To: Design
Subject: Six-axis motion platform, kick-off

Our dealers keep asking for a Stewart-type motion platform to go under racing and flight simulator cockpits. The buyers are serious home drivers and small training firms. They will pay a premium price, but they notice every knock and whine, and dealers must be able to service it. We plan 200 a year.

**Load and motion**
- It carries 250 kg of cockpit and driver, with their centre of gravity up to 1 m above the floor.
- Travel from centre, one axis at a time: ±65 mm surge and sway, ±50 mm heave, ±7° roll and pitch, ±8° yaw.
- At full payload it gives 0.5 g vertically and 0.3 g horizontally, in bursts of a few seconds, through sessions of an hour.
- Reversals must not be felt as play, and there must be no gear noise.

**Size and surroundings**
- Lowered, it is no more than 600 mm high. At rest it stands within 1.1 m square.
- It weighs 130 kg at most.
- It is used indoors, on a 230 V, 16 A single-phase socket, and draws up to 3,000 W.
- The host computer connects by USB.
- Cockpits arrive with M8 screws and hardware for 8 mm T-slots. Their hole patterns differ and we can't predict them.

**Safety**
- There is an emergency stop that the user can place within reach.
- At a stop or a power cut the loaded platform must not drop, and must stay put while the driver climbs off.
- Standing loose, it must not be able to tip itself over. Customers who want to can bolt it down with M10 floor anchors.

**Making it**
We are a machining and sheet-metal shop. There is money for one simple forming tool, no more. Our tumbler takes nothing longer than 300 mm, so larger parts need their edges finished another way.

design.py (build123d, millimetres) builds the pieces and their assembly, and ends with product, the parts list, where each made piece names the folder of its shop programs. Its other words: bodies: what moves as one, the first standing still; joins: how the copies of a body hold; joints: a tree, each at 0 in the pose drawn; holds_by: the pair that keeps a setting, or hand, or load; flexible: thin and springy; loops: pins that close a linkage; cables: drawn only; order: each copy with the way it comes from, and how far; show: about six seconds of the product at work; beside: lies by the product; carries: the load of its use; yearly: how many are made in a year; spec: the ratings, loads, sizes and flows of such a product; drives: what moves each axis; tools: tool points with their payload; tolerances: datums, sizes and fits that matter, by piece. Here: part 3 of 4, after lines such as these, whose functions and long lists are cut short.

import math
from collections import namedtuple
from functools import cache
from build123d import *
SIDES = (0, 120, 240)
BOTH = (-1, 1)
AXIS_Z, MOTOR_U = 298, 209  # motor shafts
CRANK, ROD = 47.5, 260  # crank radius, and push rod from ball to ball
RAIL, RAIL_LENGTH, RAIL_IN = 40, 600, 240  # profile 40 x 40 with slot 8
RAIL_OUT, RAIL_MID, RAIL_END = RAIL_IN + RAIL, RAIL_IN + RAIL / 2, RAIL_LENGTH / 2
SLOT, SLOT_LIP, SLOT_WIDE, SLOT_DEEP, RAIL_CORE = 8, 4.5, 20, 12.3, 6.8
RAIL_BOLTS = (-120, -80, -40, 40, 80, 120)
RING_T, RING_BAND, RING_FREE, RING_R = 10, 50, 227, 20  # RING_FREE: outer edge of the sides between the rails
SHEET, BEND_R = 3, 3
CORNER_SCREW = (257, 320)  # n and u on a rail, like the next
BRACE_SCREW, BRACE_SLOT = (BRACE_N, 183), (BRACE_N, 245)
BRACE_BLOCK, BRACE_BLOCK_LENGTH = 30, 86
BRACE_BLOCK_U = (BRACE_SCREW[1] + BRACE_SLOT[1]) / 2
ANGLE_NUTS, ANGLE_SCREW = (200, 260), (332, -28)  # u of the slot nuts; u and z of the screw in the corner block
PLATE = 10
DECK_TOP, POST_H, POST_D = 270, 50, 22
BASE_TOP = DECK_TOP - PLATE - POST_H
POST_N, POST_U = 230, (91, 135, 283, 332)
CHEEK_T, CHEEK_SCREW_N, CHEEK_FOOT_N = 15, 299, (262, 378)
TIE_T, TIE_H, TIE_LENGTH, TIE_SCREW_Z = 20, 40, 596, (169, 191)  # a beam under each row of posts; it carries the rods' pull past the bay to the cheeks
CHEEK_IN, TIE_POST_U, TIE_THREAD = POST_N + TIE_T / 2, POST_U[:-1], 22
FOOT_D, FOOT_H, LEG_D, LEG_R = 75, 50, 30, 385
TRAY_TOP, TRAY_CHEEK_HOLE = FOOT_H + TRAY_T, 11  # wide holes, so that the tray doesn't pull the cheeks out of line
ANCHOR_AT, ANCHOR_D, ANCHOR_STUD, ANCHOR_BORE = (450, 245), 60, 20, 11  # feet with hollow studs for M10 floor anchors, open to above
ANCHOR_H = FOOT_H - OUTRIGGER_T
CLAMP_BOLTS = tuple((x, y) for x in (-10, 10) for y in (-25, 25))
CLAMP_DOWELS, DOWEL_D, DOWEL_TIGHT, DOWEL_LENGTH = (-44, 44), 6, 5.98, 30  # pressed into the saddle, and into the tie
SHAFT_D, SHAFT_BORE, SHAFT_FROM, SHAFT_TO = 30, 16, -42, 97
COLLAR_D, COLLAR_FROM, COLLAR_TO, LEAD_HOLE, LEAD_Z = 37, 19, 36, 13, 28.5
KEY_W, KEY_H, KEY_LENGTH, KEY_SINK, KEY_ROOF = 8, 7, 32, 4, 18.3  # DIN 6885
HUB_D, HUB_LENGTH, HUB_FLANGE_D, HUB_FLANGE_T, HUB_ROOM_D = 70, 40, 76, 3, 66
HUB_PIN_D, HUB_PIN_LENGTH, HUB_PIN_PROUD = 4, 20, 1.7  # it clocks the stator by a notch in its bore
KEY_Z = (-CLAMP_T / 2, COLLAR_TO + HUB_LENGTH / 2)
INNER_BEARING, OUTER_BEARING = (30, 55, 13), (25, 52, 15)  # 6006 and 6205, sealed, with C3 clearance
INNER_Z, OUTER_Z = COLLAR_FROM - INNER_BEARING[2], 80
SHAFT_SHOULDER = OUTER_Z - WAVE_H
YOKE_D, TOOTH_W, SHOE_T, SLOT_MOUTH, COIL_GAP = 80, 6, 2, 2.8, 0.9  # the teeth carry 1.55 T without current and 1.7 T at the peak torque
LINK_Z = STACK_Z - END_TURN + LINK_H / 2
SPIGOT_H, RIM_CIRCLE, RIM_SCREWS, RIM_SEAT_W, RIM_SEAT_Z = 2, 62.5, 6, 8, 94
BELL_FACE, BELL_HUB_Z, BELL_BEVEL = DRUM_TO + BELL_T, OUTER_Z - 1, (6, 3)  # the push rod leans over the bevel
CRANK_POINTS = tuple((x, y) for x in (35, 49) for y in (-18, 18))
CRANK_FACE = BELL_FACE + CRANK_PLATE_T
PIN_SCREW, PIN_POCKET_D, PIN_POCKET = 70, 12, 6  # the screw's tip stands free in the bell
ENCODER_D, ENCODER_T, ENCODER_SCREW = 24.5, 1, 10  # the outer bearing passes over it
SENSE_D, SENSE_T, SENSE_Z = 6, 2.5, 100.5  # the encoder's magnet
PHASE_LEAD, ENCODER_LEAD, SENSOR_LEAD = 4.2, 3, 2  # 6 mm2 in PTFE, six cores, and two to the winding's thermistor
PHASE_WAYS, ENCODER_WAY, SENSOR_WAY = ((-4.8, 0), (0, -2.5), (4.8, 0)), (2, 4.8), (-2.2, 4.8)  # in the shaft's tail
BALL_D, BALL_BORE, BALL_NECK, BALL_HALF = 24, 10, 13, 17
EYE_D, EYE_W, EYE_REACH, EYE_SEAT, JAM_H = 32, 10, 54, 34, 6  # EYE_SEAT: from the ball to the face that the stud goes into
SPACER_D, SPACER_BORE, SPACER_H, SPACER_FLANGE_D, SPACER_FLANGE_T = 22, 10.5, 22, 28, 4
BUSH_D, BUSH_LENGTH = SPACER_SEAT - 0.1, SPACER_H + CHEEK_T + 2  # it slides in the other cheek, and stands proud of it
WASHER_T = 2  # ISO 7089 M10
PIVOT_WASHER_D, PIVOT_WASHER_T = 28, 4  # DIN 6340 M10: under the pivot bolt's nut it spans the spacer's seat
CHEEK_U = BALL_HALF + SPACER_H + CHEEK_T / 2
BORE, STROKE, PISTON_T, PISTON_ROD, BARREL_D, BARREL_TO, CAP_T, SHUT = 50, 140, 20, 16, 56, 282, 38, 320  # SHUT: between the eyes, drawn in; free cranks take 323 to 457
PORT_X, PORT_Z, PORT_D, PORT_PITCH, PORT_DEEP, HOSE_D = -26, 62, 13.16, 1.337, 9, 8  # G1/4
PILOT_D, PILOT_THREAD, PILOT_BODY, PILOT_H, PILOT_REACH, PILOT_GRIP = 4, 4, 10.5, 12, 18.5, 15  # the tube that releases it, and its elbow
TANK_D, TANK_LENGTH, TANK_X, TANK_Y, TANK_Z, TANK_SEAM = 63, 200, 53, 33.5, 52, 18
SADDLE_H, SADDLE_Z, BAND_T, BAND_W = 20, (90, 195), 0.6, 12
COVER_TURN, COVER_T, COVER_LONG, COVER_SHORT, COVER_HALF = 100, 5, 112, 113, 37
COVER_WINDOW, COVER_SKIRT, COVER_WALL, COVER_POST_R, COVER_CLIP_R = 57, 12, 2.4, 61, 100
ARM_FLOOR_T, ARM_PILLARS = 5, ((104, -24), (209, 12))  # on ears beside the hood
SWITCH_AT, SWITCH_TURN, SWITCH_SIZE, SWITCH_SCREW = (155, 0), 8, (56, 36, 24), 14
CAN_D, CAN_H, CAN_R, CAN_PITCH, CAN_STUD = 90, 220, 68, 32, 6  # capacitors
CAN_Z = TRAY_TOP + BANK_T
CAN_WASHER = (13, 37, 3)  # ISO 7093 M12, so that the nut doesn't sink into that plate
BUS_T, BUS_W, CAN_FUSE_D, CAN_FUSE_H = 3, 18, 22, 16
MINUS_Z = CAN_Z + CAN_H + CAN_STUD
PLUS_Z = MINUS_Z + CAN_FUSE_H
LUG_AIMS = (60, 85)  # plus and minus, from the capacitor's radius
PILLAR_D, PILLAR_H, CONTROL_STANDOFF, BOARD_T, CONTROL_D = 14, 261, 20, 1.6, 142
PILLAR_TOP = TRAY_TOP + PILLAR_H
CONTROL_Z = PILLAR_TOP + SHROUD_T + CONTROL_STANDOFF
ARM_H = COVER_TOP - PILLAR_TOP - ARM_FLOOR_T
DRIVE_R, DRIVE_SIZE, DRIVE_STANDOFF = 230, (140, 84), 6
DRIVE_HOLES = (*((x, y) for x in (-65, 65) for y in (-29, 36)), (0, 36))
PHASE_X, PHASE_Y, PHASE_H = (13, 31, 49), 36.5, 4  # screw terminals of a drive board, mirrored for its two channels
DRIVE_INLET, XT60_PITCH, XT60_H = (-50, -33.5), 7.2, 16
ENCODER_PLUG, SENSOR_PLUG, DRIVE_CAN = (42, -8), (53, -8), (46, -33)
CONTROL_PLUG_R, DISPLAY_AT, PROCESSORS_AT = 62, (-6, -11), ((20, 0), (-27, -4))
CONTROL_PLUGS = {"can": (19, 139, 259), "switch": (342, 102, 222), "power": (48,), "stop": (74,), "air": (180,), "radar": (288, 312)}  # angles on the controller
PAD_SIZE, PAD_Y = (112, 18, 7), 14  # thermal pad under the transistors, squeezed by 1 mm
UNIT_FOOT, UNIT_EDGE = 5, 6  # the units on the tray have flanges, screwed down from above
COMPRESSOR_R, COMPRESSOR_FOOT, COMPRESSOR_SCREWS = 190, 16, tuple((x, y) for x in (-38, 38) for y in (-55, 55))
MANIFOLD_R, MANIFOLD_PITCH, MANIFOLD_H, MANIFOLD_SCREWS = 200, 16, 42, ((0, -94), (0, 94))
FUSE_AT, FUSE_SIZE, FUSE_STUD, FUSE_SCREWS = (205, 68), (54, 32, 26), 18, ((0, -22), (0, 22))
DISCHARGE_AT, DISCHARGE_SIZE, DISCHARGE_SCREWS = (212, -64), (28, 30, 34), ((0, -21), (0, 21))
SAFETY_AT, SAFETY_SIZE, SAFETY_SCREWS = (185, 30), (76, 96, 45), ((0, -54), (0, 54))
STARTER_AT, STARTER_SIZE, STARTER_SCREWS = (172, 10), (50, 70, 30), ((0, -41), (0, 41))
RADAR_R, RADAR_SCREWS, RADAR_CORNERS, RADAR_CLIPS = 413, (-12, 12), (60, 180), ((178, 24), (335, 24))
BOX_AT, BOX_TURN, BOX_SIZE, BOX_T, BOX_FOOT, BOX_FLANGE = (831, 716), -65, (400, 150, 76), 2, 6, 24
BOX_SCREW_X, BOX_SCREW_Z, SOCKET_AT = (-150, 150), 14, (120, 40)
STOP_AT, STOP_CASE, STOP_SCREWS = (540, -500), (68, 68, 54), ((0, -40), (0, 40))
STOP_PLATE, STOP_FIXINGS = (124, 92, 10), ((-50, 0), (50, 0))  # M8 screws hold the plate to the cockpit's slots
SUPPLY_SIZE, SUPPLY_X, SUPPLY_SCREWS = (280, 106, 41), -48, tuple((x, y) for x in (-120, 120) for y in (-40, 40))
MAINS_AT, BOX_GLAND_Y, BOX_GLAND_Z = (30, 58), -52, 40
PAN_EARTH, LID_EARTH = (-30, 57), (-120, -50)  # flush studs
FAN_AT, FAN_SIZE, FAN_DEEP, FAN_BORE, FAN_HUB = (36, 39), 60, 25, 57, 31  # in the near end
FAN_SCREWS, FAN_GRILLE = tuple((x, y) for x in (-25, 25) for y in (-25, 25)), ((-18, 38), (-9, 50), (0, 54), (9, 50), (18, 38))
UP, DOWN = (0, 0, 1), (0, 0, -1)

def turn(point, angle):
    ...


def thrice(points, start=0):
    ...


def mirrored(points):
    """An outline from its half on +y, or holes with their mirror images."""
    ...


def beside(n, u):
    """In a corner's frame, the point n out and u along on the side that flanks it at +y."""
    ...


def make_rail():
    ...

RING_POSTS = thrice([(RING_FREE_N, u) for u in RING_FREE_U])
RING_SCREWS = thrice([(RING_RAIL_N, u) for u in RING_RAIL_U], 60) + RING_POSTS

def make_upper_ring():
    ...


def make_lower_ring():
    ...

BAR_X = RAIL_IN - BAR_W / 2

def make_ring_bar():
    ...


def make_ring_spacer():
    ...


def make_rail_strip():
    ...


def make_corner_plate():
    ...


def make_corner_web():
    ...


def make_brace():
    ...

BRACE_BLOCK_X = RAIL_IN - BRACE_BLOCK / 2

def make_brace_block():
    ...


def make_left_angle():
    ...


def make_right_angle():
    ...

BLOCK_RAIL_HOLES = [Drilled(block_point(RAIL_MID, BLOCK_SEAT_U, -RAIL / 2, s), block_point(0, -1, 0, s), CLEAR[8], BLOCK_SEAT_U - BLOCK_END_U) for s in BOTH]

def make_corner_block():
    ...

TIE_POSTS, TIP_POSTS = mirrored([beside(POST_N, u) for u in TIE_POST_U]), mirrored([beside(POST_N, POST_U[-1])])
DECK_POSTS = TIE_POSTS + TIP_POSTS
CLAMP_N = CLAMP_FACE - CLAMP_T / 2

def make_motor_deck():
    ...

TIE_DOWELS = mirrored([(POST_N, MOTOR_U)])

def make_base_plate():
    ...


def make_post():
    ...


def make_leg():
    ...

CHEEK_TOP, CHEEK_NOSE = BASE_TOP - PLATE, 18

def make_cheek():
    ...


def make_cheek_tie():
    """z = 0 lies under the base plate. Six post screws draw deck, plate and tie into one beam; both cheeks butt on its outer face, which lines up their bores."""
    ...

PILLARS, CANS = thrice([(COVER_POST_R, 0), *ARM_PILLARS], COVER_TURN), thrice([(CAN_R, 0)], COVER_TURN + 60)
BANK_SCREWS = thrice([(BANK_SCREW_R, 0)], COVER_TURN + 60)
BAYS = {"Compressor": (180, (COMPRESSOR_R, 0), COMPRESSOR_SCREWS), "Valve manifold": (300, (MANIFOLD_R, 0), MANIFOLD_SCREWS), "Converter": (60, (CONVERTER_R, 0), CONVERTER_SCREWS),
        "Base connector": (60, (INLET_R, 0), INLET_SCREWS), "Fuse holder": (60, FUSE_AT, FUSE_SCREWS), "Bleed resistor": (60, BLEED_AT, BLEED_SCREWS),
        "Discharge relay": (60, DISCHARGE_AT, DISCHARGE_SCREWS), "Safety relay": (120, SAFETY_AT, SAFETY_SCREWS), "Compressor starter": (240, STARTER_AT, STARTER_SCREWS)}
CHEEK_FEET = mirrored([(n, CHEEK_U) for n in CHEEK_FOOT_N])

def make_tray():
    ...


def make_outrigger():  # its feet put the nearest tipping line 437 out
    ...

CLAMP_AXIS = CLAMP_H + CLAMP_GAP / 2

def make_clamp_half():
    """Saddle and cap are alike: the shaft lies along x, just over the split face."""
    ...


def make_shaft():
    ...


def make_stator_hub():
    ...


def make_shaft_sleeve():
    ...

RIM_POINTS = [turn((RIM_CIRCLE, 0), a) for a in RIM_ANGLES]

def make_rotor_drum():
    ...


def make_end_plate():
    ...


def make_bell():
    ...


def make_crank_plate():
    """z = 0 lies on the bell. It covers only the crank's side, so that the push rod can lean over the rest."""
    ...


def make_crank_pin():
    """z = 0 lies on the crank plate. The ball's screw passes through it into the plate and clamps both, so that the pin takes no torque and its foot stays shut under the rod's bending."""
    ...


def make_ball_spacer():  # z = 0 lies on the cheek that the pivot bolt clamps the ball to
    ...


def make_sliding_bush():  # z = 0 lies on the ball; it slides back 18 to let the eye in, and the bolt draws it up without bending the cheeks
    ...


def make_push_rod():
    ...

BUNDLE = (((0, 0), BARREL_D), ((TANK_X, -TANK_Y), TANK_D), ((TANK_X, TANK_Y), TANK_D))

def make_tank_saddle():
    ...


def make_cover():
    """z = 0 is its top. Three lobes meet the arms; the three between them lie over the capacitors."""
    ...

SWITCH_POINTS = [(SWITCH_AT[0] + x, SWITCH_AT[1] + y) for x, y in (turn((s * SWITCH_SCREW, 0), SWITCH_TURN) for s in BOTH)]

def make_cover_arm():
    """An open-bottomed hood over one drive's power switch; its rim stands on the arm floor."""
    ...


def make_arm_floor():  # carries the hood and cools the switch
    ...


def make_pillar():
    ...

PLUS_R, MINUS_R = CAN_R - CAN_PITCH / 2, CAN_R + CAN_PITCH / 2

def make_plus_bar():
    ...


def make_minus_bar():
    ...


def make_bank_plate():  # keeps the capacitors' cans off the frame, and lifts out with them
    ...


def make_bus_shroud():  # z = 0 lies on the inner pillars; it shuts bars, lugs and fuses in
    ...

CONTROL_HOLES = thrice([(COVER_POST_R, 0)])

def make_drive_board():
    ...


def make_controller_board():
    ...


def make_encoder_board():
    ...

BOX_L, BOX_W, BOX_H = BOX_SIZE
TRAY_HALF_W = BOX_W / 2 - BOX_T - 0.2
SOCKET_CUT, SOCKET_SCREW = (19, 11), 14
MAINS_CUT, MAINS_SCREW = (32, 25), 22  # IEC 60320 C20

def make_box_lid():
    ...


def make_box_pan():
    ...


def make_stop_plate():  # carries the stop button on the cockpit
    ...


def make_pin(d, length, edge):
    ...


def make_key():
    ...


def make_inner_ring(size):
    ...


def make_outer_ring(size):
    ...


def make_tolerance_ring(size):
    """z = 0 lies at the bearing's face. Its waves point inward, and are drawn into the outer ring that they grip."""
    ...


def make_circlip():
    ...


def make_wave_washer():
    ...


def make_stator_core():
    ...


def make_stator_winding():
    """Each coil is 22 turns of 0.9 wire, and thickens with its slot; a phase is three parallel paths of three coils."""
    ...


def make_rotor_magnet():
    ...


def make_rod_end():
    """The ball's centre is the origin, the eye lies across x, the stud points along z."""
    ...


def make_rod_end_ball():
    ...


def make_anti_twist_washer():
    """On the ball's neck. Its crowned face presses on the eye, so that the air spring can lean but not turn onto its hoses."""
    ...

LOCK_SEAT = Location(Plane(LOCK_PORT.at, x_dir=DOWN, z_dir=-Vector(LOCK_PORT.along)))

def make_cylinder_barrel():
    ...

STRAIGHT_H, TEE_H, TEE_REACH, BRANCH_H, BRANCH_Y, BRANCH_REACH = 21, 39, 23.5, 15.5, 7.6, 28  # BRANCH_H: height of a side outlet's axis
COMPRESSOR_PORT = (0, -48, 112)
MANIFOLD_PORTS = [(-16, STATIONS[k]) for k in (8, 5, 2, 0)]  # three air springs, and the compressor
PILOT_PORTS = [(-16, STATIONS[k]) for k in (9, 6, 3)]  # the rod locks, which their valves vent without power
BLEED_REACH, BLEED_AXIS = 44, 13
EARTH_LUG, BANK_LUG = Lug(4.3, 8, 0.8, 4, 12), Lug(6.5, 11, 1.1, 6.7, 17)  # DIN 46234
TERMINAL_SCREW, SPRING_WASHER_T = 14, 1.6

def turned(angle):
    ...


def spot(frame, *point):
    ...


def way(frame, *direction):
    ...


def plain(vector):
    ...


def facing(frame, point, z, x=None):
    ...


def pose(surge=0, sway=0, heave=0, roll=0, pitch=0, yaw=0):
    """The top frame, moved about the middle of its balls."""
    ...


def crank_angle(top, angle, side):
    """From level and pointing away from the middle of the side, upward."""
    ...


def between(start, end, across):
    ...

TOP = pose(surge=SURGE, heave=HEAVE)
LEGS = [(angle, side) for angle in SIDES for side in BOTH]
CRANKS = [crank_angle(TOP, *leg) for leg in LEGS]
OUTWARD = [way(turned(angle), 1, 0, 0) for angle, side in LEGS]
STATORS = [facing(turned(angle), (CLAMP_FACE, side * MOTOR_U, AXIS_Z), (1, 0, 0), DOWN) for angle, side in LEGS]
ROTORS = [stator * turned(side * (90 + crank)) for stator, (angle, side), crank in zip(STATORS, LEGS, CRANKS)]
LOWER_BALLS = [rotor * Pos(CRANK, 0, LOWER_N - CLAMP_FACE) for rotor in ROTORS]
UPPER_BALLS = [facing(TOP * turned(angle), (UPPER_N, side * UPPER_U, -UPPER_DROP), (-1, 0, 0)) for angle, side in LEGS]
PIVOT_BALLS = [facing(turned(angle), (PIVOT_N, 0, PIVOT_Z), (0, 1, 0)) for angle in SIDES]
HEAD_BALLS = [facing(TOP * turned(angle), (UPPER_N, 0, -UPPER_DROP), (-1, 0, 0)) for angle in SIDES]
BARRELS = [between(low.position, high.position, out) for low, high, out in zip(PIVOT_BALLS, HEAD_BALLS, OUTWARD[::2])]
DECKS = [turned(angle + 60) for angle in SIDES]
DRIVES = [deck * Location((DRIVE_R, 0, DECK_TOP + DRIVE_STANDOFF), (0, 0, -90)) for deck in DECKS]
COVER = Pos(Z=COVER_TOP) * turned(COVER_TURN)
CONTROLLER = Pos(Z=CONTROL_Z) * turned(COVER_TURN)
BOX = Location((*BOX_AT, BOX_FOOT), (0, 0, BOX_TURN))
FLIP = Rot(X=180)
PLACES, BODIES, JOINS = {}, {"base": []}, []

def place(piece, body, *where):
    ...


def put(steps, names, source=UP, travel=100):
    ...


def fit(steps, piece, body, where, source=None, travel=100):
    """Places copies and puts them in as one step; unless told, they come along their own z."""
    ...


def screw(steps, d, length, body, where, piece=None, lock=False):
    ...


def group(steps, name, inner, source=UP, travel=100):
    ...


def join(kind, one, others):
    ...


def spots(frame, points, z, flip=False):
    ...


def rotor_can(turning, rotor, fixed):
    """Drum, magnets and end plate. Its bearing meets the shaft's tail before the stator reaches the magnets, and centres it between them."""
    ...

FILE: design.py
def rotor_bell(turning, rotor, fixed):
    steps, crank, inward = [], [], way(turning, *DOWN)
    bell = fit(steps, "Bell", rotor, turning)
    join("glue", bell, fit(steps, "Encoder magnet", rotor, turning * Pos(Z=SENSE_Z), inward, 30))
    at = fixed * Pos(Z=OUTER_Z)
    grip = fit(steps, "Tolerance ring 52", rotor, turning * Pos(Z=OUTER_Z), inward, 20)
    join("snap", bell, grip)
    join("press", grip, put(steps, place("Bearing 6205 inner ring", "base", at) + place("Bearing 6205 outer ring", rotor, at), inward, 20)[1:])
    plate = fit(crank, "Crank plate", rotor, turning * Pos(Z=BELL_FACE))
    join("glue", plate, fit(crank, "Crank pin", rotor, turning * Pos(CRANK, 0, CRANK_FACE), travel=10))
    group(steps, f"crank of {rotor}", crank, -inward, 10)
    screw(steps, 6, 20, rotor, spots(turning, CRANK_POINTS, CRANK_FACE), "Crank screw", lock=True)
    return steps


def motor(k):
    fixed, turning, rotor, out = STATORS[k], ROTORS[k], f"rotor {k + 1}", OUTWARD[k]
    steps, spindle, carrier = [], [], []
    keys = [facing(fixed, (SHAFT_D / 2 - KEY_SINK, 0, z), (1, 0, 0), UP) for z in KEY_Z]
    shaft = fit(spindle, "Shaft", "base", fixed)
    fit(spindle, "Parallel key", "base", keys[1], travel=10)
    hub = fit(carrier, "Stator hub", "base", fixed)
    join("press", hub, fit(carrier, "Stator pin", "base", facing(fixed, (HUB_PIN_LENGTH - HUB_PIN_PROUD - HUB_D / 2, 0, KEY_Z[1]), (-1, 0, 0)), travel=22))
    group(spindle, f"hub {k + 1}", carrier, out, 75)  # hot, up to the collar; the stator is bonded on once it has cooled
    join("press", hub, shaft)
    core = put(spindle, place("Stator core", "base", fixed) + place("Stator winding", "base", fixed), -out, 130)
    join("glue", hub, core[:1])
    fit(steps, "Shaft sleeve", "base", fixed)  # on the press's hollow anvil: it backs the 6006's inner ring alone, and keeps the end plate clear of the anvil
    can, bearing = rotor_can(turning, rotor, fixed)
    group(steps, f"rotor can {k + 1}", can, out, 10)
    group(steps, f"shaft with stator {k + 1}", spindle, out, 135)  # oiled, and pressed by its tip until the collar meets the inner ring; the press loads neither the can nor the balls
    join("press", shaft, [bearing, *fit(steps, "Lead insert", "base", fixed * Pos(Z=SHAFT_FROM + 1), -out, 15), *fit(steps, "Parallel key", "base", keys[0], travel=10)])
    fit(steps, "Wave washer", "base", fixed * Pos(Z=SHAFT_SHOULDER), travel=20)
    fit(steps, "Encoder board", "base", fixed * Pos(Z=SHAFT_TO), travel=10)
    screw(steps, 2, 5, "base", spots(fixed, [(s * ENCODER_SCREW, 0) for s in BOTH], SHAFT_TO + ENCODER_T), lock=True)
    group(steps, f"bell {k + 1}", rotor_bell(turning, rotor, fixed), out, 25)
    screw(steps, 4, 14, rotor, spots(turning, RIM_POINTS, RIM_SEAT_Z), "Rim screw", lock=True)
    return steps


def motor_module(k):
    deck, steps = DECKS[k], []
    plate = fit(steps, "Motor deck", "base", deck * Pos(Z=DECK_TOP - PLATE))
    for leg in (2 * k + 1, (2 * k + 2) % 6):
        angle, side = LEGS[leg]
        clamp = turned(angle) * Pos(CLAMP_N, side * MOTOR_U, DECK_TOP)
        saddle = fit(steps, "Clamp half", "base", clamp, travel=30)
        join("press", saddle, fit(steps, "Dowel pin", "base", spots(clamp, [(0, y) for y in CLAMP_DOWELS], -8), travel=45))
        group(steps, f"motor {leg + 1}", motor(leg), UP, 110)
        fit(steps, "Clamp half", "base", clamp * Pos(Z=2 * CLAMP_AXIS) * FLIP, UP, 30)
        screw(steps, 10, 70, "base", spots(clamp, CLAMP_BOLTS, 2 * CLAMP_AXIS), lock=True)
    fit(steps, "Standoff M3x6", "base", spots(DRIVES[k], DRIVE_HOLES, -DRIVE_STANDOFF), travel=10)
    join("glue", plate, fit(steps, "Thermal pad", "base", DRIVES[k] * Pos(0, PAD_Y, -DRIVE_STANDOFF), travel=10))
    fit(steps, "Drive board", "base", DRIVES[k], travel=10)
    screw(steps, 3, 5, "base", spots(DRIVES[k], DRIVE_HOLES, BOARD_T), lock=True)
    return steps


def rod_end(steps, name, eye, body, ball, ball_body):
    """A rod end with its jam nut, screwed in along the eye's z."""
    end = []
    put(end, place("Rod end", body, eye) + place("Rod end ball", ball_body, ball))
    fit(end, "Jam nut", body, eye * Pos(Z=EYE_SEAT - JAM_H), travel=30)
    group(steps, name, end, way(eye, *DOWN), 25)


def push_rod(k):
    body, steps = f"rod {k + 1}", []
    frame = between(LOWER_BALLS[k].position, UPPER_BALLS[k].position, OUTWARD[k])
    fit(steps, "Push rod", body, frame)
    rod_end(steps, f"lower end {k + 1}", frame, body, LOWER_BALLS[k], f"rotor {k + 1}")
    rod_end(steps, f"upper end {k + 1}", frame * Pos(Z=ROD) * FLIP, body, UPPER_BALLS[k], "top")
    return steps


TANKS = [Pos(x, y, TANK_Z) for (x, y), d in BUNDLE[1:]]
TEE, STRAIGHT = TANKS[0] * turned(168) * FLIP, TANKS[1] * FLIP
BRANCH = facing(Location(), (PORT_X, 0, PORT_Z), (-1, 0, 0), DOWN)


def air_spring(k):
    frame, body, piston, steps = BARRELS[k], f"barrel {k + 1}", f"piston {k + 1}", []
    head = between(HEAD_BALLS[k].position, frame.position, OUTWARD[2 * k])
    barrel = put(steps, place("Air cylinder barrel", body, frame) + place("Air cylinder rod", piston, head))
    join("glue", barrel, fit(steps, "Tank saddle", body, [frame * Pos(Z=z) for z in SADDLE_Z], way(frame, 1, 0, 0), 40))
    tanks = fit(steps, "Air tank", body, [frame * tank for tank in TANKS], travel=230)
    for band in fit(steps, "Band clamp", body, [frame * Pos(Z=z + (SADDLE_H - BAND_W) / 2) for z in SADDLE_Z], travel=300):
        join("clamp", [band], barrel[:1] + tanks)
    for piece, port in (("Tee fitting", TEE), ("Straight fitting", STRAIGHT), ("Branch elbow", BRANCH), ("Pilot elbow", LOCK_SEAT)):
        fit(steps, piece, body, frame * port, travel=10)
    rod_end(steps, f"pivot eye {k + 1}", frame * turned(90), body, PIVOT_BALLS[k], "base")
    for face in (Location(), FLIP):
        fit(steps, "Anti-twist washer", "base", PIVOT_BALLS[k] * face, travel=15)
    rod_end(steps, f"head eye {k + 1}", head, piston, HEAD_BALLS[k], "top")
    return steps


def top_frame():
    steps, ring = [], []
    rails, corners = [TOP * turned(a + 60) for a in SIDES], [TOP * turned(a) for a in SIDES]
    fit(ring, "Lower ring", "top", TOP * Pos(Z=-RAIL))
    fit(ring, "Ring bar", "top", [rail * Pos(BAR_X, 0, -RAIL / 2) for rail in rails], travel=25)
    fit(ring, "Ring spacer", "top", spots(TOP, RING_POSTS, RING_T - RAIL), travel=25)
    fit(ring, "Upper ring", "top", TOP * Pos(Z=-RING_T), travel=15)
    screw(ring, 8, RAIL, "top", spots(TOP, RING_SCREWS, 0), "Ring screw", lock=True)
    group(steps, "ring", ring)
    for k, rail in enumerate(rails):
        out, side = way(rail, 1, 0, 0), []
        fit(side, "Rail", "top", rail * Pos(RAIL_MID, 0, -RAIL / 2))
        for s in BOTH:
            nuts = [facing(rail, (RAIL_IN + SLOT_LIP, s * BRACE_BLOCK_U, -RAIL / 2), (-1, 0, 0), (0, s, 0)), *(facing(rail, (RAIL_OUT - SLOT_LIP, s * u, -RAIL / 2), (1, 0, 0), (0, s, 0)) for u in ANGLE_NUTS)]
            fit(side, "Slot nut", "top", nuts, way(rail, 0, s, 0), 115)
        fit(side, "Brace block", "top", [rail * Pos(BRACE_BLOCK_X, s * BRACE_BLOCK_U, -SHEET) for s in BOTH], -out, 10)
        screw(side, 8, 40, "top", [facing(rail, (RAIL_IN - BRACE_BLOCK, s * BRACE_BLOCK_U, -RAIL / 2), (-1, 0, 0)) for s in BOTH], lock=True)
        group(steps, f"rail {k + 1}", side, UP, 50)
        fit(steps, "Rail strip", "top", facing(rail, (RAIL_OUT, 0, -RAIL / 2), (1, 0, 0), (0, 1, 0)), travel=10)
        screw(steps, 8, 60, "top", [facing(rail, (RAIL_OUT + SHEET, u, -RAIL / 2), (1, 0, 0)) for u in RAIL_BOLTS], lock=True)
    for k, corner in enumerate(corners):
        sheets = []
        plate = fit(sheets, "Corner plate", "top", corner)
        join("weld", plate, fit(sheets, "Corner web", "top", corner, travel=20))
        group(steps, f"corner sheets {k + 1}", sheets, UP, 45)
        fit(steps, "Corner block", "top", corner, way(corner, 1, 0, 0), 70)
        for hole in BLOCK_RAIL_HOLES:
            screw(steps, 8, 90, "top", facing(corner, hole.at, -Vector(hole.along)), lock=True)
        screw(steps, 8, 12, "top", spots(corner, mirrored([beside(*CORNER_SCREW)]), 0), lock=True)
        fit(steps, "Brace", "top", corner, travel=20)
        screw(steps, 8, 12, "top", spots(corner, mirrored([beside(*BRACE_SCREW)]), 0), lock=True)
    for rail in rails:
        for s, piece in zip(BOTH, ("Right angle", "Left angle")):
            fit(steps, piece, "top", rail * Pos(RAIL_OUT, 0, 0), way(rail, 1, 0, 0), 10)
            screw(steps, 8, 14, "top", [facing(rail, (RAIL_OUT + SHEET, s * u, -RAIL / 2), (1, 0, 0)) for u in ANGLE_NUTS], lock=True)
            screw(steps, 8, 12, "top", facing(rail, (RAIL_OUT + SHEET, s * ANGLE_SCREW[0], ANGLE_SCREW[1]), (1, 0, 0)), lock=True)
    return steps


UNITS = {piece: turned(corner) * Pos(*at, TRAY_TOP) for piece, (corner, at, screws) in BAYS.items()}
COMPRESSOR, MANIFOLD, CONVERTER, INLET, FUSE, BLEED, DISCHARGE, SAFETY, STARTER = UNITS.values()
RADARS = [turned(a) * Pos(RADAR_R, 0, BASE_TOP - PLATE) for a in RADAR_CORNERS]
BANK = turned(COVER_TURN + 60)
SWITCHES = [COVER * turned(a) * Location((*SWITCH_AT, -ARM_H), (0, 0, SWITCH_TURN)) for a in SIDES]
HERE = Location()
# On each capacitor a pair of lugs leads to a drive switch; on the last one, a second pair takes the supply.
TERMINALS = [[BANK * turned(a) * Pos(r, 0, z + BUS_T) for r, z in ((PLUS_R, PLUS_Z), (MINUS_R, MINUS_Z))] for a in SIDES]
SWITCH_LUGS = [[terminal * turned(-aim) for terminal, aim in zip(pair, LUG_AIMS)] for pair in TERMINALS]
FEED_LUGS = [terminal * Pos(Z=BANK_LUG.thick) * turned(aim) for terminal, aim in zip(TERMINALS[-1], LUG_AIMS)]
UNIT_SCREW = "Cap screw M5x14, nylon patch"  # liquid lock would crack the plastic housings


def fork(steps, k):
    """Tie and cheeks of one side, under the base plate."""
    side, ball, tie, fixed, loose = turned(SIDES[k]), PIVOT_BALLS[k], [], [], []
    beam = fit(tie, "Cheek tie", "base", side * Pos(POST_N, 0, CHEEK_TOP))
    join("press", beam, fit(tie, "Dowel pin", "base", spots(side, TIE_DOWELS, BASE_TOP - DOWEL_LENGTH), travel=25))
    group(steps, f"tie {k + 1}", tie, DOWN, 20)
    cheeks = [fit(half, "Cheek", "base", facing(side, (0, s * CHEEK_U + CHEEK_T / 2, 0), (0, -1, 0), (1, 0, 0))) for s, half in zip(BOTH, (fixed, loose))]
    join("glue", cheeks[0], fit(fixed, "Ball spacer", "base", ball * Pos(Z=-BALL_HALF - SPACER_H), travel=12))
    fit(loose, "Sliding bush", "base", ball * Pos(Z=BALL_HALF), way(ball, *DOWN), 20)
    for number, half in enumerate((fixed, loose), 2 * k + 1):
        group(steps, f"cheek {number}", half, DOWN, 20)
    screw(steps, 6, 30, "base", [facing(side, (CHEEK_IN - TIE_T, s * CHEEK_U, z), (-1, 0, 0)) for s in BOTH for z in TIE_SCREW_Z], lock=True)
    screw(steps, 8, 25, "base", spots(side, mirrored([(CHEEK_SCREW_N, CHEEK_U)]), BASE_TOP), lock=True)


def base_frame(steps):
    fit(steps, "Tray", "base", Pos(Z=FOOT_H))
    fit(steps, "Pillar", "base", spots(HERE, PILLARS, TRAY_TOP), travel=20)
    screw(steps, 5, 14, "base", spots(HERE, PILLARS, FOOT_H, True), UNIT_SCREW)
    for piece, frame in UNITS.items():
        fit(steps, piece, "base", frame, travel=20)
        if piece == "Compressor":
            screw(steps, 5, 25, "base", spots(frame, COMPRESSOR_SCREWS, COMPRESSOR_FOOT), lock=True)
        else:
            screw(steps, 5, 14, "base", spots(frame, BAYS[piece][2], UNIT_FOOT), UNIT_SCREW)
    bank = []
    fit(bank, "Bank plate", "base", BANK * Pos(Z=TRAY_TOP))
    fit(bank, "Capacitor", "base", [BANK * turned(a) * Pos(CAN_R, 0, CAN_Z) for a in SIDES], travel=20)
    fit(bank, "Capacitor washer", "base", spots(HERE, CANS, TRAY_TOP, True), travel=20)
    fit(bank, "Capacitor nut", "base", spots(HERE, CANS, TRAY_TOP - CAN_WASHER[2], True), travel=16)
    group(steps, "bank", bank, UP, 280)
    screw(steps, 5, 14, "base", spots(HERE, BANK_SCREWS, CAN_Z), UNIT_SCREW)

    plate = []
    fit(plate, "Base plate", "base", Pos(Z=BASE_TOP - PLATE))
    for k in range(3):
        fork(plate, k)
    fit(plate, "Leg", "base", spots(HERE, thrice([(LEG_R, 0)], 60), FOOT_H), DOWN, 20)
    screw(plate, 10, 30, "base", spots(HERE, thrice([(LEG_R, 0)], 60), BASE_TOP), lock=True)
    fit(plate, "Rubber foot", "base", spots(HERE, thrice([(LEG_R, 0)], 60), 0), DOWN, 25)
    fit(plate, "Radar", "base", RADARS, DOWN, 20)
    screw(plate, 4, 16, "base", [radar * Pos(0, y, PLATE) for radar in RADARS for y in RADAR_SCREWS])
    clips = [clip for a in RADAR_CORNERS for clip in spots(turned(a), RADAR_CLIPS, BASE_TOP - PLATE)]
    fit(plate, "Cable clip", "base", clips, DOWN, 10)
    screw(plate, 4, 16, "base", [clip * Pos(Z=PLATE) for clip in clips])
    group(steps, "base plate", plate, UP, 350)
    for k, angle in enumerate(SIDES):
        side, outrigger = turned(angle), []
        fit(outrigger, "Outrigger", "base", side * Pos(Z=ANCHOR_H))
        fit(outrigger, "Anchor foot", "base", spots(side, mirrored([ANCHOR_AT]), 0), DOWN, 30)
        fit(outrigger, "Foot nut", "base", spots(side, mirrored([ANCHOR_AT]), FOOT_H), travel=15)
        group(steps, f"outrigger {k + 1}", outrigger, DOWN, 20)
        screw(steps, 8, 35, "base", spots(side, CHEEK_FEET, ANCHOR_H, True), lock=True)
    for k, deck in enumerate(DECKS):
        fit(steps, "Post", "base", spots(deck, DECK_POSTS, BASE_TOP), travel=20)
        group(steps, f"motor module {k + 1}", motor_module(k), UP, 120)
        fit(steps, "Washer M10", "base", spots(deck, DECK_POSTS, DECK_TOP), travel=10)
        screw(steps, 10, 90, "base", spots(deck, TIE_POSTS, DECK_TOP + WASHER_T), lock=True)
        screw(steps, 10, 90, "base", spots(deck, TIP_POSTS, DECK_TOP + WASHER_T))
        for s in BOTH:  # in from the side, between tray and base plate
            nuts = place("Lock nut M10", "base", *spots(deck, [(x, y) for x, y in TIP_POSTS if s * y > 0], BASE_TOP - PLATE, True))
            steps.append({"put": nuts, "path": [[0, 0, -22], plain(way(deck * turned(60 * s), 260, 0, 0))]})


def electrics(steps):
    fit(steps, "Terminal fuse", "base", [plus * Pos(Z=-BUS_T - CAN_FUSE_H) for plus, minus in TERMINALS], travel=12)
    fit(steps, "Minus bar", "base", BANK * Pos(Z=MINUS_Z), travel=40)
    fit(steps, "Plus bar", "base", BANK * Pos(Z=PLUS_Z), travel=30)
    for lugs in ([lug for pair in SWITCH_LUGS for lug in pair], FEED_LUGS):
        fit(steps, "Bank lug", "base", lugs, travel=10)
    seats = [lug * Pos(Z=BANK_LUG.thick) for pair in (*SWITCH_LUGS[:-1], FEED_LUGS) for lug in pair]
    screw(steps, 6, TERMINAL_SCREW, "base", seats, "Terminal screw")
    fit(steps, "Bus shroud", "base", BANK * Pos(Z=PILLAR_TOP), travel=40)
    fit(steps, "Standoff M4x20", "base", spots(CONTROLLER, CONTROL_HOLES, -CONTROL_STANDOFF), travel=10)
    fit(steps, "Controller board", "base", CONTROLLER, travel=20)
    fit(steps, "Standoff M4x20", "base", spots(CONTROLLER, CONTROL_HOLES, BOARD_T), travel=10)
    for k, (angle, switch) in enumerate(zip(SIDES, SWITCHES)):  # each arm is shut on the bench, and lifts off its pillars whole
        arm, inside = COVER * turned(angle), []
        fit(inside, "Arm floor", "base", arm * Pos(Z=-ARM_H - ARM_FLOOR_T))
        fit(inside, "Drive switch", "base", switch, travel=20)
        fit(inside, "Cover arm", "base", arm, travel=50)
        fit(inside, "Tapping screw", "base", spots(arm, SWITCH_POINTS, -ARM_H - ARM_FLOOR_T, True), travel=42)
        group(steps, f"arm {k + 1}", inside, UP, 50)
        screw(steps, 4, 12, "base", spots(arm, ARM_PILLARS, -ARM_H), lock=True)
    cover = []
    fit(cover, "Cover", "base", COVER)
    fit(cover, "Cable clip", "base", [COVER * turned(60 + a) * Pos(COVER_CLIP_R, 0, -COVER_T) for a in SIDES], DOWN, 10)
    screw(cover, 4, 12, "base", spots(COVER, thrice([(COVER_CLIP_R, 0)], 60), 0))
    group(steps, "cover", cover, UP, 40)
    screw(steps, 4, 12, "base", spots(COVER, CONTROL_HOLES, 0))


BOX_MAINS = facing(BOX, (BOX_T - BOX_L / 2, *MAINS_AT), (-1, 0, 0), (0, 1, 0))
BOX_SOCKET = facing(BOX, (SOCKET_AT[0], BOX_T - BOX_W / 2, SOCKET_AT[1]), (0, -1, 0), (1, 0, 0))
BOX_GLAND = facing(BOX, (BOX_L / 2, BOX_GLAND_Y, BOX_GLAND_Z), (1, 0, 0))
BOX_FAN = facing(BOX, (BOX_L / 2 - BOX_T, *FAN_AT), (-1, 0, 0), (0, 1, 0))
STOP_STATION = Pos(*STOP_AT, STOP_PLATE[2])
STOP_BUTTON = STOP_STATION * Pos(Z=STOP_CASE[2])
BOX_SUPPLY = BOX * Pos(SUPPLY_X, 0, BOX_T)
PAN_STUD, LID_STUD = facing(BOX, (-BOX_L / 2, *PAN_EARTH), (1, 0, 0), (0, 1, 0)), facing(BOX, (*LID_EARTH, BOX_H), DOWN, (-1, 0, 0))
PAN_LUGS, LID_LUG = [PAN_STUD * Pos(Z=BOX_T + k * EARTH_LUG.thick) * turned(180 * k) for k in range(2)], LID_STUD * Pos(Z=BOX_T)


def earth(steps, sheet, at, lugs):
    join("press", sheet, fit(steps, "Earth stud", "base", at, way(at, *DOWN), 14))
    for lug in lugs:
        fit(steps, "Earth lug", "base", lug, travel=12)
    fit(steps, "Lock nut M4", "base", lugs[-1] * Pos(Z=EARTH_LUG.thick), travel=12)


def supply_box():
    steps, lid = [], []
    pan = fit(steps, "Box pan", "base", BOX * FLIP)
    for s in BOTH:
        join("press", pan, fit(steps, "Clinch nut", "base", [facing(BOX, (x, s * (TRAY_HALF_W - BOX_T), BOX_SCREW_Z), (0, -s, 0)) for x in BOX_SCREW_X], travel=5))
    join("glue", pan, fit(steps, "Box foot", "base", spots(BOX, [(s * 180, t * 55) for s in BOTH for t in BOTH], 0), DOWN, 5))
    earth(steps, pan, PAN_STUD, PAN_LUGS)
    steps.append({"put": place("Power supply", "base", BOX_SUPPLY), "path": [plain(way(BOX, 10, 0, 0)), [0, 0, 80]]})
    screw(steps, 4, 8, "base", spots(BOX_SUPPLY, SUPPLY_SCREWS, -BOX_T, True))
    fit(steps, "Mains inlet", "base", BOX_MAINS, way(BOX_MAINS, *DOWN), 8)
    screw(steps, 3, 8, "base", spots(BOX_MAINS, [(s * MAINS_SCREW, 0) for s in BOTH], BOX_T))
    put(steps, place("Fan frame", "base", BOX_FAN) + place("Fan rotor", "base", BOX_FAN), UP, 70)
    screw(steps, 4, 8, "base", spots(BOX_FAN, FAN_SCREWS, -BOX_T, True))
    fit(steps, "Cable gland", "base", BOX_GLAND, travel=10)
    fit(steps, "Gland nut", "base", BOX_GLAND * Pos(Z=-BOX_T) * FLIP, travel=10)
    earth(lid, fit(lid, "Box lid", "base", BOX * Pos(Z=BOX_H)), LID_STUD, [LID_LUG])
    fit(lid, "Service socket", "base", BOX_SOCKET, way(BOX_SOCKET, *DOWN), 15)
    screw(lid, 3, 8, "base", spots(BOX_SOCKET, [(s * SOCKET_SCREW, 0) for s in BOTH], BOX_T))
    group(steps, "box lid", lid, UP, 80)
    for s in BOTH:
        screw(steps, 4, 8, "base", [facing(BOX, (x, s * BOX_W / 2, BOX_SCREW_Z), (0, s, 0)) for x in BOX_SCREW_X])
    return steps


def stop_station():
    steps = []
    fit(steps, "Stop plate", "base", Pos(*STOP_AT, 0))
    put(steps, place("Stop button case", "base", STOP_STATION) + place("Stop button head", "stop head", STOP_BUTTON), UP, 20)
    screw(steps, 5, 14, "base", spots(STOP_STATION, STOP_SCREWS, UNIT_FOOT), UNIT_SCREW)
    return steps


def legs(steps):
    outside, bush_end = CHEEK_U + CHEEK_T / 2, BALL_HALF + BUSH_LENGTH
    for k, ball in enumerate(PIVOT_BALLS):
        group(steps, f"air spring {k + 1}", air_spring(k), OUTWARD[2 * k], 150)
        bolt = []
        screw(bolt, 10, 130, "base", ball * Pos(Z=bush_end + WASHER_T))
        fit(bolt, "Washer M10", "base", ball * Pos(Z=bush_end), way(ball, *DOWN), 132)
        group(steps, f"pivot bolt {k + 1}", bolt, way(ball, *UP), 132)
        fit(steps, "Pivot washer", "base", ball * FLIP * Pos(Z=outside), travel=22)
        fit(steps, "Lock nut M10", "base", ball * FLIP * Pos(Z=outside + PIVOT_WASHER_T), travel=20)
    for k, ball in enumerate(LOWER_BALLS):
        group(steps, f"push rod {k + 1}", push_rod(k), OUTWARD[k], 150)
        screw(steps, 10, PIN_SCREW, f"rotor {k + 1}", ball * Pos(Z=BALL_HALF), "Crank pin screw", lock=True)
    group(steps, "top frame", top_frame(), UP, 100)
    for k in range(3):
        for ball in (*UPPER_BALLS[2 * k:2 * k + 2], HEAD_BALLS[k]):  # the washer slips in between ball and cheek, and the screw clamps both
            fit(steps, "Hard washer M10", "top", ball * Pos(Z=-BALL_HALF - WASHER_T), DOWN, 25)
            screw(steps, 10, 50, "top", ball * Pos(Z=BALL_HALF), "Head pin screw", lock=True)


ORDER = []
base_frame(ORDER)
electrics(ORDER)
legs(ORDER)
group(ORDER, "supply box", supply_box(), UP, 20)
group(ORDER, "stop station", stop_station(), UP, 20)

# ================================================================ Cables and hoses
def cable(d, finish, *points, body="base", since=0):
    """Straight runs through the points, with round bends; from the point numbered since, it lies on that body."""
    through = [(points[0], points[1] - points[0], 0)]
    for k, (a, b, c) in enumerate(zip(points, points[1:], points[2:]), 1):
        come, go = b - a, c - b
        room = min(come.length * (0.9 if k == 1 else 0.48), go.length * (0.9 if k == len(points) - 2 else 0.48))
        back = min(room, max(4.5 * d * math.tan(math.radians(come.get_angle(go)) / 2), 2 * d))
        through += [(b - come.normalized() * back, come, k), (b + go.normalized() * back, go, k + 0.5)]
    through.append((points[-1], points[-1] - points[-2], len(points)))
    return {"d": d, "finish": finish, "through": [[body if k >= since else "base", plain(p), plain(along.normalized())] for p, along, k in through]}


def polar(r, angle, z):
    return Vector(*turn((r, 0), angle), z)


def plug(kind, k=0, r=CONTROL_PLUG_R, z=BOARD_T):
    return polar(r, COVER_TURN + CONTROL_PLUGS[kind][k], CONTROL_Z + z)


def from_controller(kind, k=0):
    return [plug(kind, k), plug(kind, k, z=LOOM_Z)]


def from_lug(lug, size, lead):
    return [spot(lug, size.reach + run, 0, size.barrel / 2) for run in (0, lead)]


LOOM_Z = 17  # over the controller board


def motor_cables():
    for k, (fixed, (angle, side)) in enumerate(zip(STATORS, LEGS)):
        board, winding = DRIVES[(k - 1) % 6 // 2], 1 - YOKE_D / 2
        for (a, rise), lane, x, high in zip(((-3.3, 1.3), (0, -1.5), (3.3, 1.3)), PHASE_WAYS, PHASE_X[::-1], (28, 24, 21)):
            inside = [spot(fixed, 2 * a, winding, LINK_Z - 0.5), spot(fixed, a, -COLLAR_D / 2 - 2, LEAD_Z + rise), spot(fixed, a, lane[1] / 2, LEAD_Z + rise), spot(fixed, *lane, -2)]
            yield cable(PHASE_LEAD, "black rubber", *inside, spot(fixed, *lane, SHAFT_FROM - 5), spot(board, side * x, PHASE_Y, high), spot(board, side * x, PHASE_Y, BOARD_T + PHASE_H))
        encoder = [spot(fixed, 0, 0, SHAFT_TO), spot(fixed, 0, 0, SHAFT_TO - 15), spot(fixed, *ENCODER_WAY, LEAD_Z + 25)]
        sensor = [spot(fixed, 3.3, winding, LINK_Z + 0.5), spot(fixed, 0, -COLLAR_D / 2 - 2, LEAD_Z + 4.5), spot(fixed, 0, 2, LEAD_Z + 4.5), spot(fixed, *SENSOR_WAY, LEAD_Z - 12)]
        for d, inside, lane, out, (x, y) in ((ENCODER_LEAD, encoder, ENCODER_WAY, 10, ENCODER_PLUG), (SENSOR_LEAD, sensor, SENSOR_WAY, 5, SENSOR_PLUG)):  # these arch over the phases
            yield cable(d, "grey rubber", *inside, spot(fixed, *lane, SHAFT_FROM - out), spot(fixed, -18, lane[1], SHAFT_FROM - 2.4 * out), spot(board, side * x, y, 40), spot(board, side * x, y, BOARD_T))


def power_cables():
    half = SWITCH_SIZE[0] / 2
    for k, angle in enumerate(SIDES):
        arm, board, switch = COVER * turned(angle), DRIVES[k], SWITCHES[k]
        for finish, lug, lead, bend, y, x, pin in zip(("red rubber", "black rubber"), SWITCH_LUGS[k], (46, 42), ((-54, 20), (-49, 31)), (2, 11), (26, 17), (1, -1)):
            yield cable(5, finish, *from_lug(lug, BANK_LUG, lead), spot(switch, *bend, 10), spot(switch, -half, y, 10))
            start, pad = spot(switch, x, -SWITCH_SIZE[1] / 2, 11 + 4 * pin), (DRIVE_INLET[0] + pin * XT60_PITCH / 2, DRIVE_INLET[1])
            yield cable(5, finish, start, start + way(arm, 14, -26, 0), spot(board, *pad, 52 + 8 * pin), spot(board, *pad, BOARD_T + XT60_H))
        yield cable(3, "black rubber", *from_controller("switch", k), spot(switch, -half - 25, -12, 20), spot(switch, -half, -12, 20))
        clip = COVER * turned(angle + 60) * Pos(COVER_CLIP_R, 0, -COVER_T - 15)
        to = DRIVES[(k + 1) % 3]
        yield cable(3, "grey rubber", *from_controller("can", k), spot(clip, -17, 0, 0), spot(clip, 30, 0, 0), spot(to, *DRIVE_CAN, 45), spot(to, *DRIVE_CAN, BOARD_T))
    yield cable(7, "red rubber", spot(INLET, 4, 9, 30), spot(INLET, 4, 9, 66), spot(FUSE, FUSE_STUD, 0, 66), spot(FUSE, FUSE_STUD, 0, FUSE_SIZE[2]))
    for finish, start, lug, lead in (("red rubber", [spot(FUSE, -FUSE_STUD, 0, z) for z in (FUSE_SIZE[2], 90)], FEED_LUGS[0], 72), ("black rubber", [spot(INLET, 4, -9, z) for z in (30, 90)], FEED_LUGS[1], 34)):
        mouth, over = from_lug(lug, BANK_LUG, lead)
        yield cable(7, finish, *start, Vector(over.X, over.Y, TRAY_TOP + 95), over, mouth)

def tray_cables():
    yield cable(2, "red rubber", spot(FUSE, -11, -FUSE_SIZE[1] / 2, 22), spot(INLET, -22, 20, 26), spot(DISCHARGE, -24, 6, 26), spot(DISCHARGE, -DISCHARGE_SIZE[0] / 2, 6, 26))
    yield cable(2, "red rubber", spot(DISCHARGE, 8, -DISCHARGE_SIZE[1] / 2, 20), spot(BLEED, BLEED_REACH + 16, 0, BLEED_AXIS), spot(BLEED, BLEED_REACH, 0, BLEED_AXIS))
    yield cable(2, "black rubber", *(spot(BLEED, x, y, BLEED_AXIS) for x, y in ((-BLEED_REACH, 0), (-BLEED_REACH - 10, 0), (-BLEED_REACH - 10, 34), (26, 34))), spot(INLET, -27, -12, 10), spot(INLET, -15, -12, 10))
    yield cable(3, "red rubber", spot(FUSE, -17, -FUSE_SIZE[1] / 2, 14), spot(CONVERTER, 35, 24, 14), spot(CONVERTER, 23, 24, 14))
    yield cable(3, "black rubber", spot(INLET, -15, 0, 14), spot(CONVERTER, 23, 0, 14))
    back, end = -SAFETY_SIZE[0] / 2, -SAFETY_SIZE[1] / 2
    for finish, lift in (("red rubber", 4), ("black rubber", -4)):
        yield cable(3, finish, spot(CONVERTER, 0, 38, 17 + lift), spot(CONVERTER, 0, 65, 17 + lift), spot(SAFETY, -32, end - 27, 17 + lift), spot(SAFETY, -32, end, 17 + lift))
        yield cable(3, finish, *(spot(STARTER, -10, -STARTER_SIZE[1] / 2 - run, 20 + lift) for run in (0, 25)), *(spot(COMPRESSOR, -10, y, 43 + lift) for y in (100, 75)))
    plus, minus = [*(spot(FUSE, -23, -FUSE_SIZE[1] / 2 - run, 20) for run in (0, 10)), spot(CONVERTER, 27, 26, 38)], [spot(INLET, -9, -13, z) for z in (30, 42)]
    for finish, start, r, x in (("red rubber", plus, 143, -16), ("black rubber", minus, 152, -6)):  # the starter's feed goes round the bank
        yield cable(3, finish, *start, *(polar(r, a, TRAY_TOP + 38) for a in range(45, -76, -30)), *(spot(STARTER, x, STARTER_SIZE[1] / 2 + run, 20) for run in (22, 0)))
    yield cable(3, "black rubber", *(spot(SAFETY, back - run, 36, 30) for run in (0, 22)), *(polar(128, a, TRAY_TOP + 26) for a in (180, 207)), *(spot(STARTER, -STARTER_SIZE[0] / 2 - run, -15, 20) for run in (22, 0)))  # enables the starter
    yield cable(4, "black rubber", spot(INLET, 7, -18, 22), spot(DISCHARGE, 10, DISCHARGE_SIZE[1] / 2, 22))  # the relay's coil, and the stop button's first channel
    for start, x in (([spot(DISCHARGE, 0, 0, z) for z in (DISCHARGE_SIZE[2], 48)], -22), ([spot(INLET, -9, 13, z) for z in (30, 46)], -12)):
        yield cable(3, "black rubber", *start, spot(CONVERTER, x + 32, 40, 46), spot(SAFETY, x, end - 40, 36), spot(SAFETY, x, end, 36))


def control_cables():
    def round_to(angle, z):
        """Between the pillars of an arm, and on to the foot of a riser."""
        return [polar(145, COVER_TURN, z), *(polar(140, a, z) for a in range(COVER_TURN + 28, angle - 12, 28)), polar(128, angle, z)]

    def riser(kind):
        return [plug(kind, 0, 128, LOOM_Z), *from_controller(kind)[::-1]]

    yield cable(4, "black rubber", spot(CONVERTER, -23, 30, 15), spot(CONVERTER, -42, 34, 15), spot(CONVERTER, -44, 62, 60), *round_to(COVER_TURN + CONTROL_PLUGS["power"][0], 140), *riser("power"))
    yield cable(4, "black rubber", *(spot(SAFETY, -25, 30, z) for z in (SAFETY_SIZE[2], 116)), polar(128, COVER_TURN + CONTROL_PLUGS["stop"][0], 172), *riser("stop"))
    x, y = PROCESSORS_AT[0]
    yield cable(3.5, "black rubber", spot(INLET, -9, 0, 30), spot(INLET, -9, 0, 103), *round_to(COVER_TURN + 86, 162), polar(128, COVER_TURN + 86, CONTROL_Z + 15), spot(CONTROLLER, x - 12, y + 50, 15), spot(CONTROLLER, x, y + 34, 7), spot(CONTROLLER, x, y + 18, 7))
    yield cable(4, "grey rubber", *from_controller("air"), polar(128, COVER_TURN + 200, CONTROL_Z + LOOM_Z), polar(128, COVER_TURN + 200, 180), spot(MANIFOLD, 8, -8, 120), spot(MANIFOLD, 8, -8, 66))
    for k, (radar, corner) in enumerate(zip(RADARS, RADAR_CORNERS)):
        angle, z = COVER_TURN + CONTROL_PLUGS["radar"][k], BASE_TOP - PLATE - 15
        round_by = [polar(146, a, z - 8) for a in range(56, corner - 10, 25)]
        yield cable(3, "grey rubber", *from_controller("radar", k), plug("radar", k, 122, LOOM_Z), polar(122, angle, z), *round_by, *(spot(turned(corner), x + run, y, z) for (x, y), run in zip(RADAR_CLIPS, (-24, 54))), spot(radar, -9, 15, -15))


def box_cables():
    """Whatever runs to the lid lies in a loop over the supply, so that the lid can be lifted off and laid beside the pan."""
    face, top = SUPPLY_SIZE[0] / 2, SUPPLY_SIZE[2]  # the supply's terminals
    power = [spot(BOX_SUPPLY, face, -42, 12), spot(BOX_SUPPLY, face + 35, -42, 12), *(spot(BOX_GLAND, 0, 0, z) for z in (-30, 55)), *(Vector(x, y, 6.5) for x, y in ((930, 360), (830, 200), (790, 48), (560, 60)))]
    stop = [*(spot(STOP_STATION, 20, STOP_CASE[1] / 2 + run, 27) for run in (0, 25)),
            *(Vector(x, 30 - 80 * row, 4) for row in range(5, -1, -1) for x in ((560, 960) if row % 2 else (960, 560)))]  # the lead lies in loops until the button is on the cockpit
    for k, (d, outside) in enumerate(zip((12, 7), (power, stop))):
        floor, y = d / 2 + 0.5, 9 - 18 * k
        yield cable(d, "black rubber", *outside, Vector(420, 95 - 14 * k, floor), spot(INLET, 120 - 16 * k, -120, -30), spot(INLET, 84 - 18 * k, y, 16), spot(INLET, 15, y, 16))
    yield cable(8, "black rubber", spot(BOX_MAINS, 0, 0, -18), spot(BOX, -130, MAINS_AT[0], MAINS_AT[1] + 4), spot(BOX, 124, 44, 66), spot(BOX, 124, 44, 16), spot(BOX_SUPPLY, face, 44, 14))
    yield cable(3, "green rubber", spot(BOX_MAINS, -MAINS_CUT[0] / 2, 0, -14), spot(BOX_MAINS, -MAINS_CUT[0] / 2 - 12, 0, -14), *from_lug(PAN_LUGS[0], EARTH_LUG, 10)[::-1])
    yield cable(3, "green rubber", *from_lug(PAN_LUGS[1], EARTH_LUG, 14), spot(BOX, -172, -62, 55), spot(BOX, -90, -62, 50), spot(BOX, -90, -25, 52), spot(BOX, -160, -25, 58), *from_lug(LID_LUG, EARTH_LUG, 26)[::-1])
    for finish, aside, pin in (("red rubber", 26, -1), ("black rubber", 22, 1)):
        yield cable(1.6, finish, spot(BOX_FAN, -aside, 24, FAN_DEEP), spot(BOX_SUPPLY, face, FAN_AT[0] - aside, FAN_AT[1] - 24 - BOX_T))
        x, out, turns, back = SOCKET_AT[0] + pin * XT60_PITCH / 2, 3 * pin - 39, 4 * pin - 10, -4 * pin
        yield cable(5, finish, spot(BOX_SOCKET, pin * XT60_PITCH / 2, 0, -18), spot(BOX, x, out, SOCKET_AT[1] + 7), spot(BOX, 80, out, 62), spot(BOX, turns, out, 62), spot(BOX, turns, back, 62),
                    *(spot(BOX_SUPPLY, face - 10, back, z) for z in (60, top)))


def hoses():
    def from_port(k, z, ports=MANIFOLD_PORTS):
        return [spot(MANIFOLD, *ports[k], height) for height in (MANIFOLD_H, z - TRAY_TOP)]

    for k, (angle, barrel, z, round_by) in enumerate(zip(SIDES, BARRELS, (140, 136, 140), ((), (325, 350, 20, 50, 80), ()))):
        side, body = turned(angle), f"barrel {k + 1}"
        for s, port, height in zip(BOTH, (TEE, STRAIGHT), (TEE_H, STRAIGHT_H)):  # two short loops under the pivot join the cylinder to its tanks
            ends = [Vector(PORT_X - BRANCH_H, s * BRANCH_Y, PORT_Z - BRANCH_REACH), spot(port, 0, 0, height)]
            yield cable(HOSE_D, "black plastic", *(spot(barrel, *p) for p in (ends[0], *((p.X, p.Y, -30) for p in ends), ends[1])), body=body)
        points = [*from_port(k, z), *(polar(152, a, z - 16) for a in round_by), spot(side, 165, -24, 115), spot(side, 260, -24, 105), spot(barrel, -20, -26, 24), *(spot(barrel * TEE, TEE_REACH + run, 0, BRANCH_H) for run in (12, 0))]
        yield cable(HOSE_D, "black plastic", *points, body=body, since=len(points) - 3)
        elbow = spot(LOCK_SEAT, PILOT_REACH, 0, PILOT_H)  # the lock's tube runs down the barrel, and bends beside the pivot
        points = [*from_port(k, z + 12, PILOT_PORTS), *(polar(152, a, z - 4) for a in round_by), spot(side, 175, 20, 135), spot(side, 260, 20, 105), *(spot(barrel, elbow.X, elbow.Y, height) for height in (10, elbow.Z))]
        yield cable(PILOT_D, "black plastic", *points, body=body, since=len(points) - 2)
    x, y, z = COMPRESSOR_PORT
    yield cable(HOSE_D, "black plastic", *from_port(3, 170), polar(160, 250, 170), polar(155, 220, 175), polar(150, 190, 193), spot(COMPRESSOR, x, y, z + 27), spot(COMPRESSOR, x, y, z))


def move(seconds=0.75, **to):
    return {"move": {f"crank {k + 1}": round(crank_angle(pose(**to), *leg) - CRANKS[k], 2) for k, leg in enumerate(LEGS)}, "seconds": seconds}


def stroke(k):
    length = (HEAD_BALLS[k].position - PIVOT_BALLS[k].position).length
    return [round(SHUT - length, 3), round(SHUT + STROKE - length, 3)]


if __name__ == "__main__":
    assembly = Compound(children=[
        *[at * make_rail() for at in PLACES["Rail"]],  # Rail
        PLACES["Upper ring"][0] * make_upper_ring(),  # Upper ring-1
        PLACES["Lower ring"][0] * make_lower_ring(),  # Lower ring-1
        *[at * make_ring_bar() for at in PLACES["Ring bar"]],  # Ring bar
        *[at * make_ring_spacer() for at in PLACES["Ring spacer"]],  # Ring spacer
        *[at * make_rail_strip() for at in PLACES["Rail strip"]],  # Rail strip
        *[at * make_corner_plate() for at in PLACES["Corner plate"]],  # Corner plate
        *[at * make_corner_web() for at in PLACES["Corner web"]],  # Corner web
        *[at * make_brace() for at in PLACES["Brace"]],  # Brace
        *[at * make_brace_block() for at in PLACES["Brace block"]],  # Brace block
        *[at * make_left_angle() for at in PLACES["Left angle"]],  # Left angle
        *[at * make_right_angle() for at in PLACES["Right angle"]],  # Right angle
        *[at * make_corner_block() for at in PLACES["Corner block"]],  # Corner block
        *[at * make_motor_deck() for at in PLACES["Motor deck"]],  # Motor deck
        PLACES["Base plate"][0] * make_base_plate(),  # Base plate-1
        *[at * make_post() for at in PLACES["Post"]],  # Post
        *[at * make_leg() for at in PLACES["Leg"]],  # Leg
        *[at * make_cheek() for at in PLACES["Cheek"]],  # Cheek
        *[at * make_cheek_tie() for at in PLACES["Cheek tie"]],  # Cheek tie
        PLACES["Tray"][0] * make_tray(),  # Tray-1
        *[at * make_outrigger() for at in PLACES["Outrigger"]],  # Outrigger
        *[at * make_clamp_half() for at in PLACES["Clamp half"]],  # Clamp half
        *[at * make_shaft() for at in PLACES["Shaft"]],  # Shaft
        *[at * make_stator_hub() for at in PLACES["Stator hub"]],  # Stator hub
        *[at * make_shaft_sleeve() for at in PLACES["Shaft sleeve"]],  # Shaft sleeve
        *[at * make_rotor_drum() for at in PLACES["Rotor drum"]],  # Rotor drum
        *[at * make_end_plate() for at in PLACES["End plate"]],  # End plate
        *[at * make_bell() for at in PLACES["Bell"]],  # Bell
        *[at * make_crank_plate() for at in PLACES["Crank plate"]],  # Crank plate
        *[at * make_crank_pin() for at in PLACES["Crank pin"]],  # Crank pin
        *[at * make_ball_spacer() for at in PLACES["Ball spacer"]],  # Ball spacer
        *[at * make_sliding_bush() for at in PLACES["Sliding bush"]],  # Sliding bush
        *[at * make_push_rod() for at in PLACES["Push rod"]],  # Push rod
        *[at * make_tank_saddle() for at in PLACES["Tank saddle"]],  # Tank saddle
        PLACES["Cover"][0] * make_cover(),  # Cover-1
        *[at * make_cover_arm() for at in PLACES["Cover arm"]],  # Cover arm
        *[at * make_arm_floor() for at in PLACES["Arm floor"]],  # Arm floor
        *[at * make_pillar() for at in PLACES["Pillar"]],  # Pillar
        PLACES["Plus bar"][0] * make_plus_bar(),  # Plus bar-1
        PLACES["Minus bar"][0] * make_minus_bar(),  # Minus bar-1
        PLACES["Bank plate"][0] * make_bank_plate(),  # Bank plate-1
        PLACES["Bus shroud"][0] * make_bus_shroud(),  # Bus shroud-1
        *[at * make_drive_board() for at in PLACES["Drive board"]],  # Drive board
        PLACES["Controller board"][0] * make_controller_board(),  # Controller board-1
        *[at * make_encoder_board() for at in PLACES["Encoder board"]],  # Encoder board
        PLACES["Box lid"][0] * make_box_lid(),  # Box lid-1
        PLACES["Box pan"][0] * make_box_pan(),  # Box pan-1
        PLACES["Stop plate"][0] * make_stop_plate(),  # Stop plate-1
        *[at * make_stator_core() for at in PLACES["Stator core"]],  # Stator core
        *[at * make_stator_winding() for at in PLACES["Stator winding"]],  # Stator winding
        *[at * make_rotor_magnet() for at in PLACES["Rotor magnet"]],  # Rotor magnet
        *[at * make_rotor_magnet() for at in PLACES["Rotor magnet, south in"]],  # Rotor magnet, south in
        *[at * make_pin(SENSE_D, SENSE_T, 0.2) for at in PLACES["Encoder magnet"]],  # Encoder magnet
        *[at * make_inner_ring(OUTER_BEARING) for at in PLACES["Bearing 6205 inner ring"]],  # Bearing 6205 inner ring
        *[at * make_outer_ring(OUTER_BEARING) for at in PLACES["Bearing 6205 outer ring"]],  # Bearing 6205 outer ring
        *[at * make_inner_ring(INNER_BEARING) for at in PLACES["Bearing 6006 inner ring"]],  # Bearing 6006 inner ring
        *[at * make_outer_ring(INNER_BEARING) for at in PLACES["Bearing 6006 outer ring"]],  # Bearing 6006 outer ring
        *[at * make_wave_washer() for at in PLACES["Wave washer"]],  # Wave washer
        *[at * make_tolerance_ring(INNER_BEARING) for at in PLACES["Tolerance ring 55"]],  # Tolerance ring 55
        *[at * make_tolerance_ring(OUTER_BEARING) for at in PLACES["Tolerance ring 52"]],  # Tolerance ring 52
        *[at * make_circlip() for at in PLACES["Circlip"]],  # Circlip
        *[at * make_key() for at in PLACES["Parallel key"]],  # Parallel key
        *[at * make_pin(DOWEL_D, DOWEL_LENGTH, 0.6) for at in PLACES["Dowel pin"]],  # Dowel pin
        *[at * make_pin(HUB_PIN_D, HUB_PIN_LENGTH, 0.4) for at in PLACES["Stator pin"]],  # Stator pin
        *[at * make_rod_end() for at in PLACES["Rod end"]],  # Rod end
        *[at * make_rod_end_ball() for at in PLACES["Rod end ball"]],  # Rod end ball
        *[at * make_anti_twist_washer() for at in PLACES["Anti-twist washer"]],  # Anti-twist washer
        *[at * make_cylinder_barrel() for at in PLACES["Air cylinder barrel"]],  # Air cylinder barrel
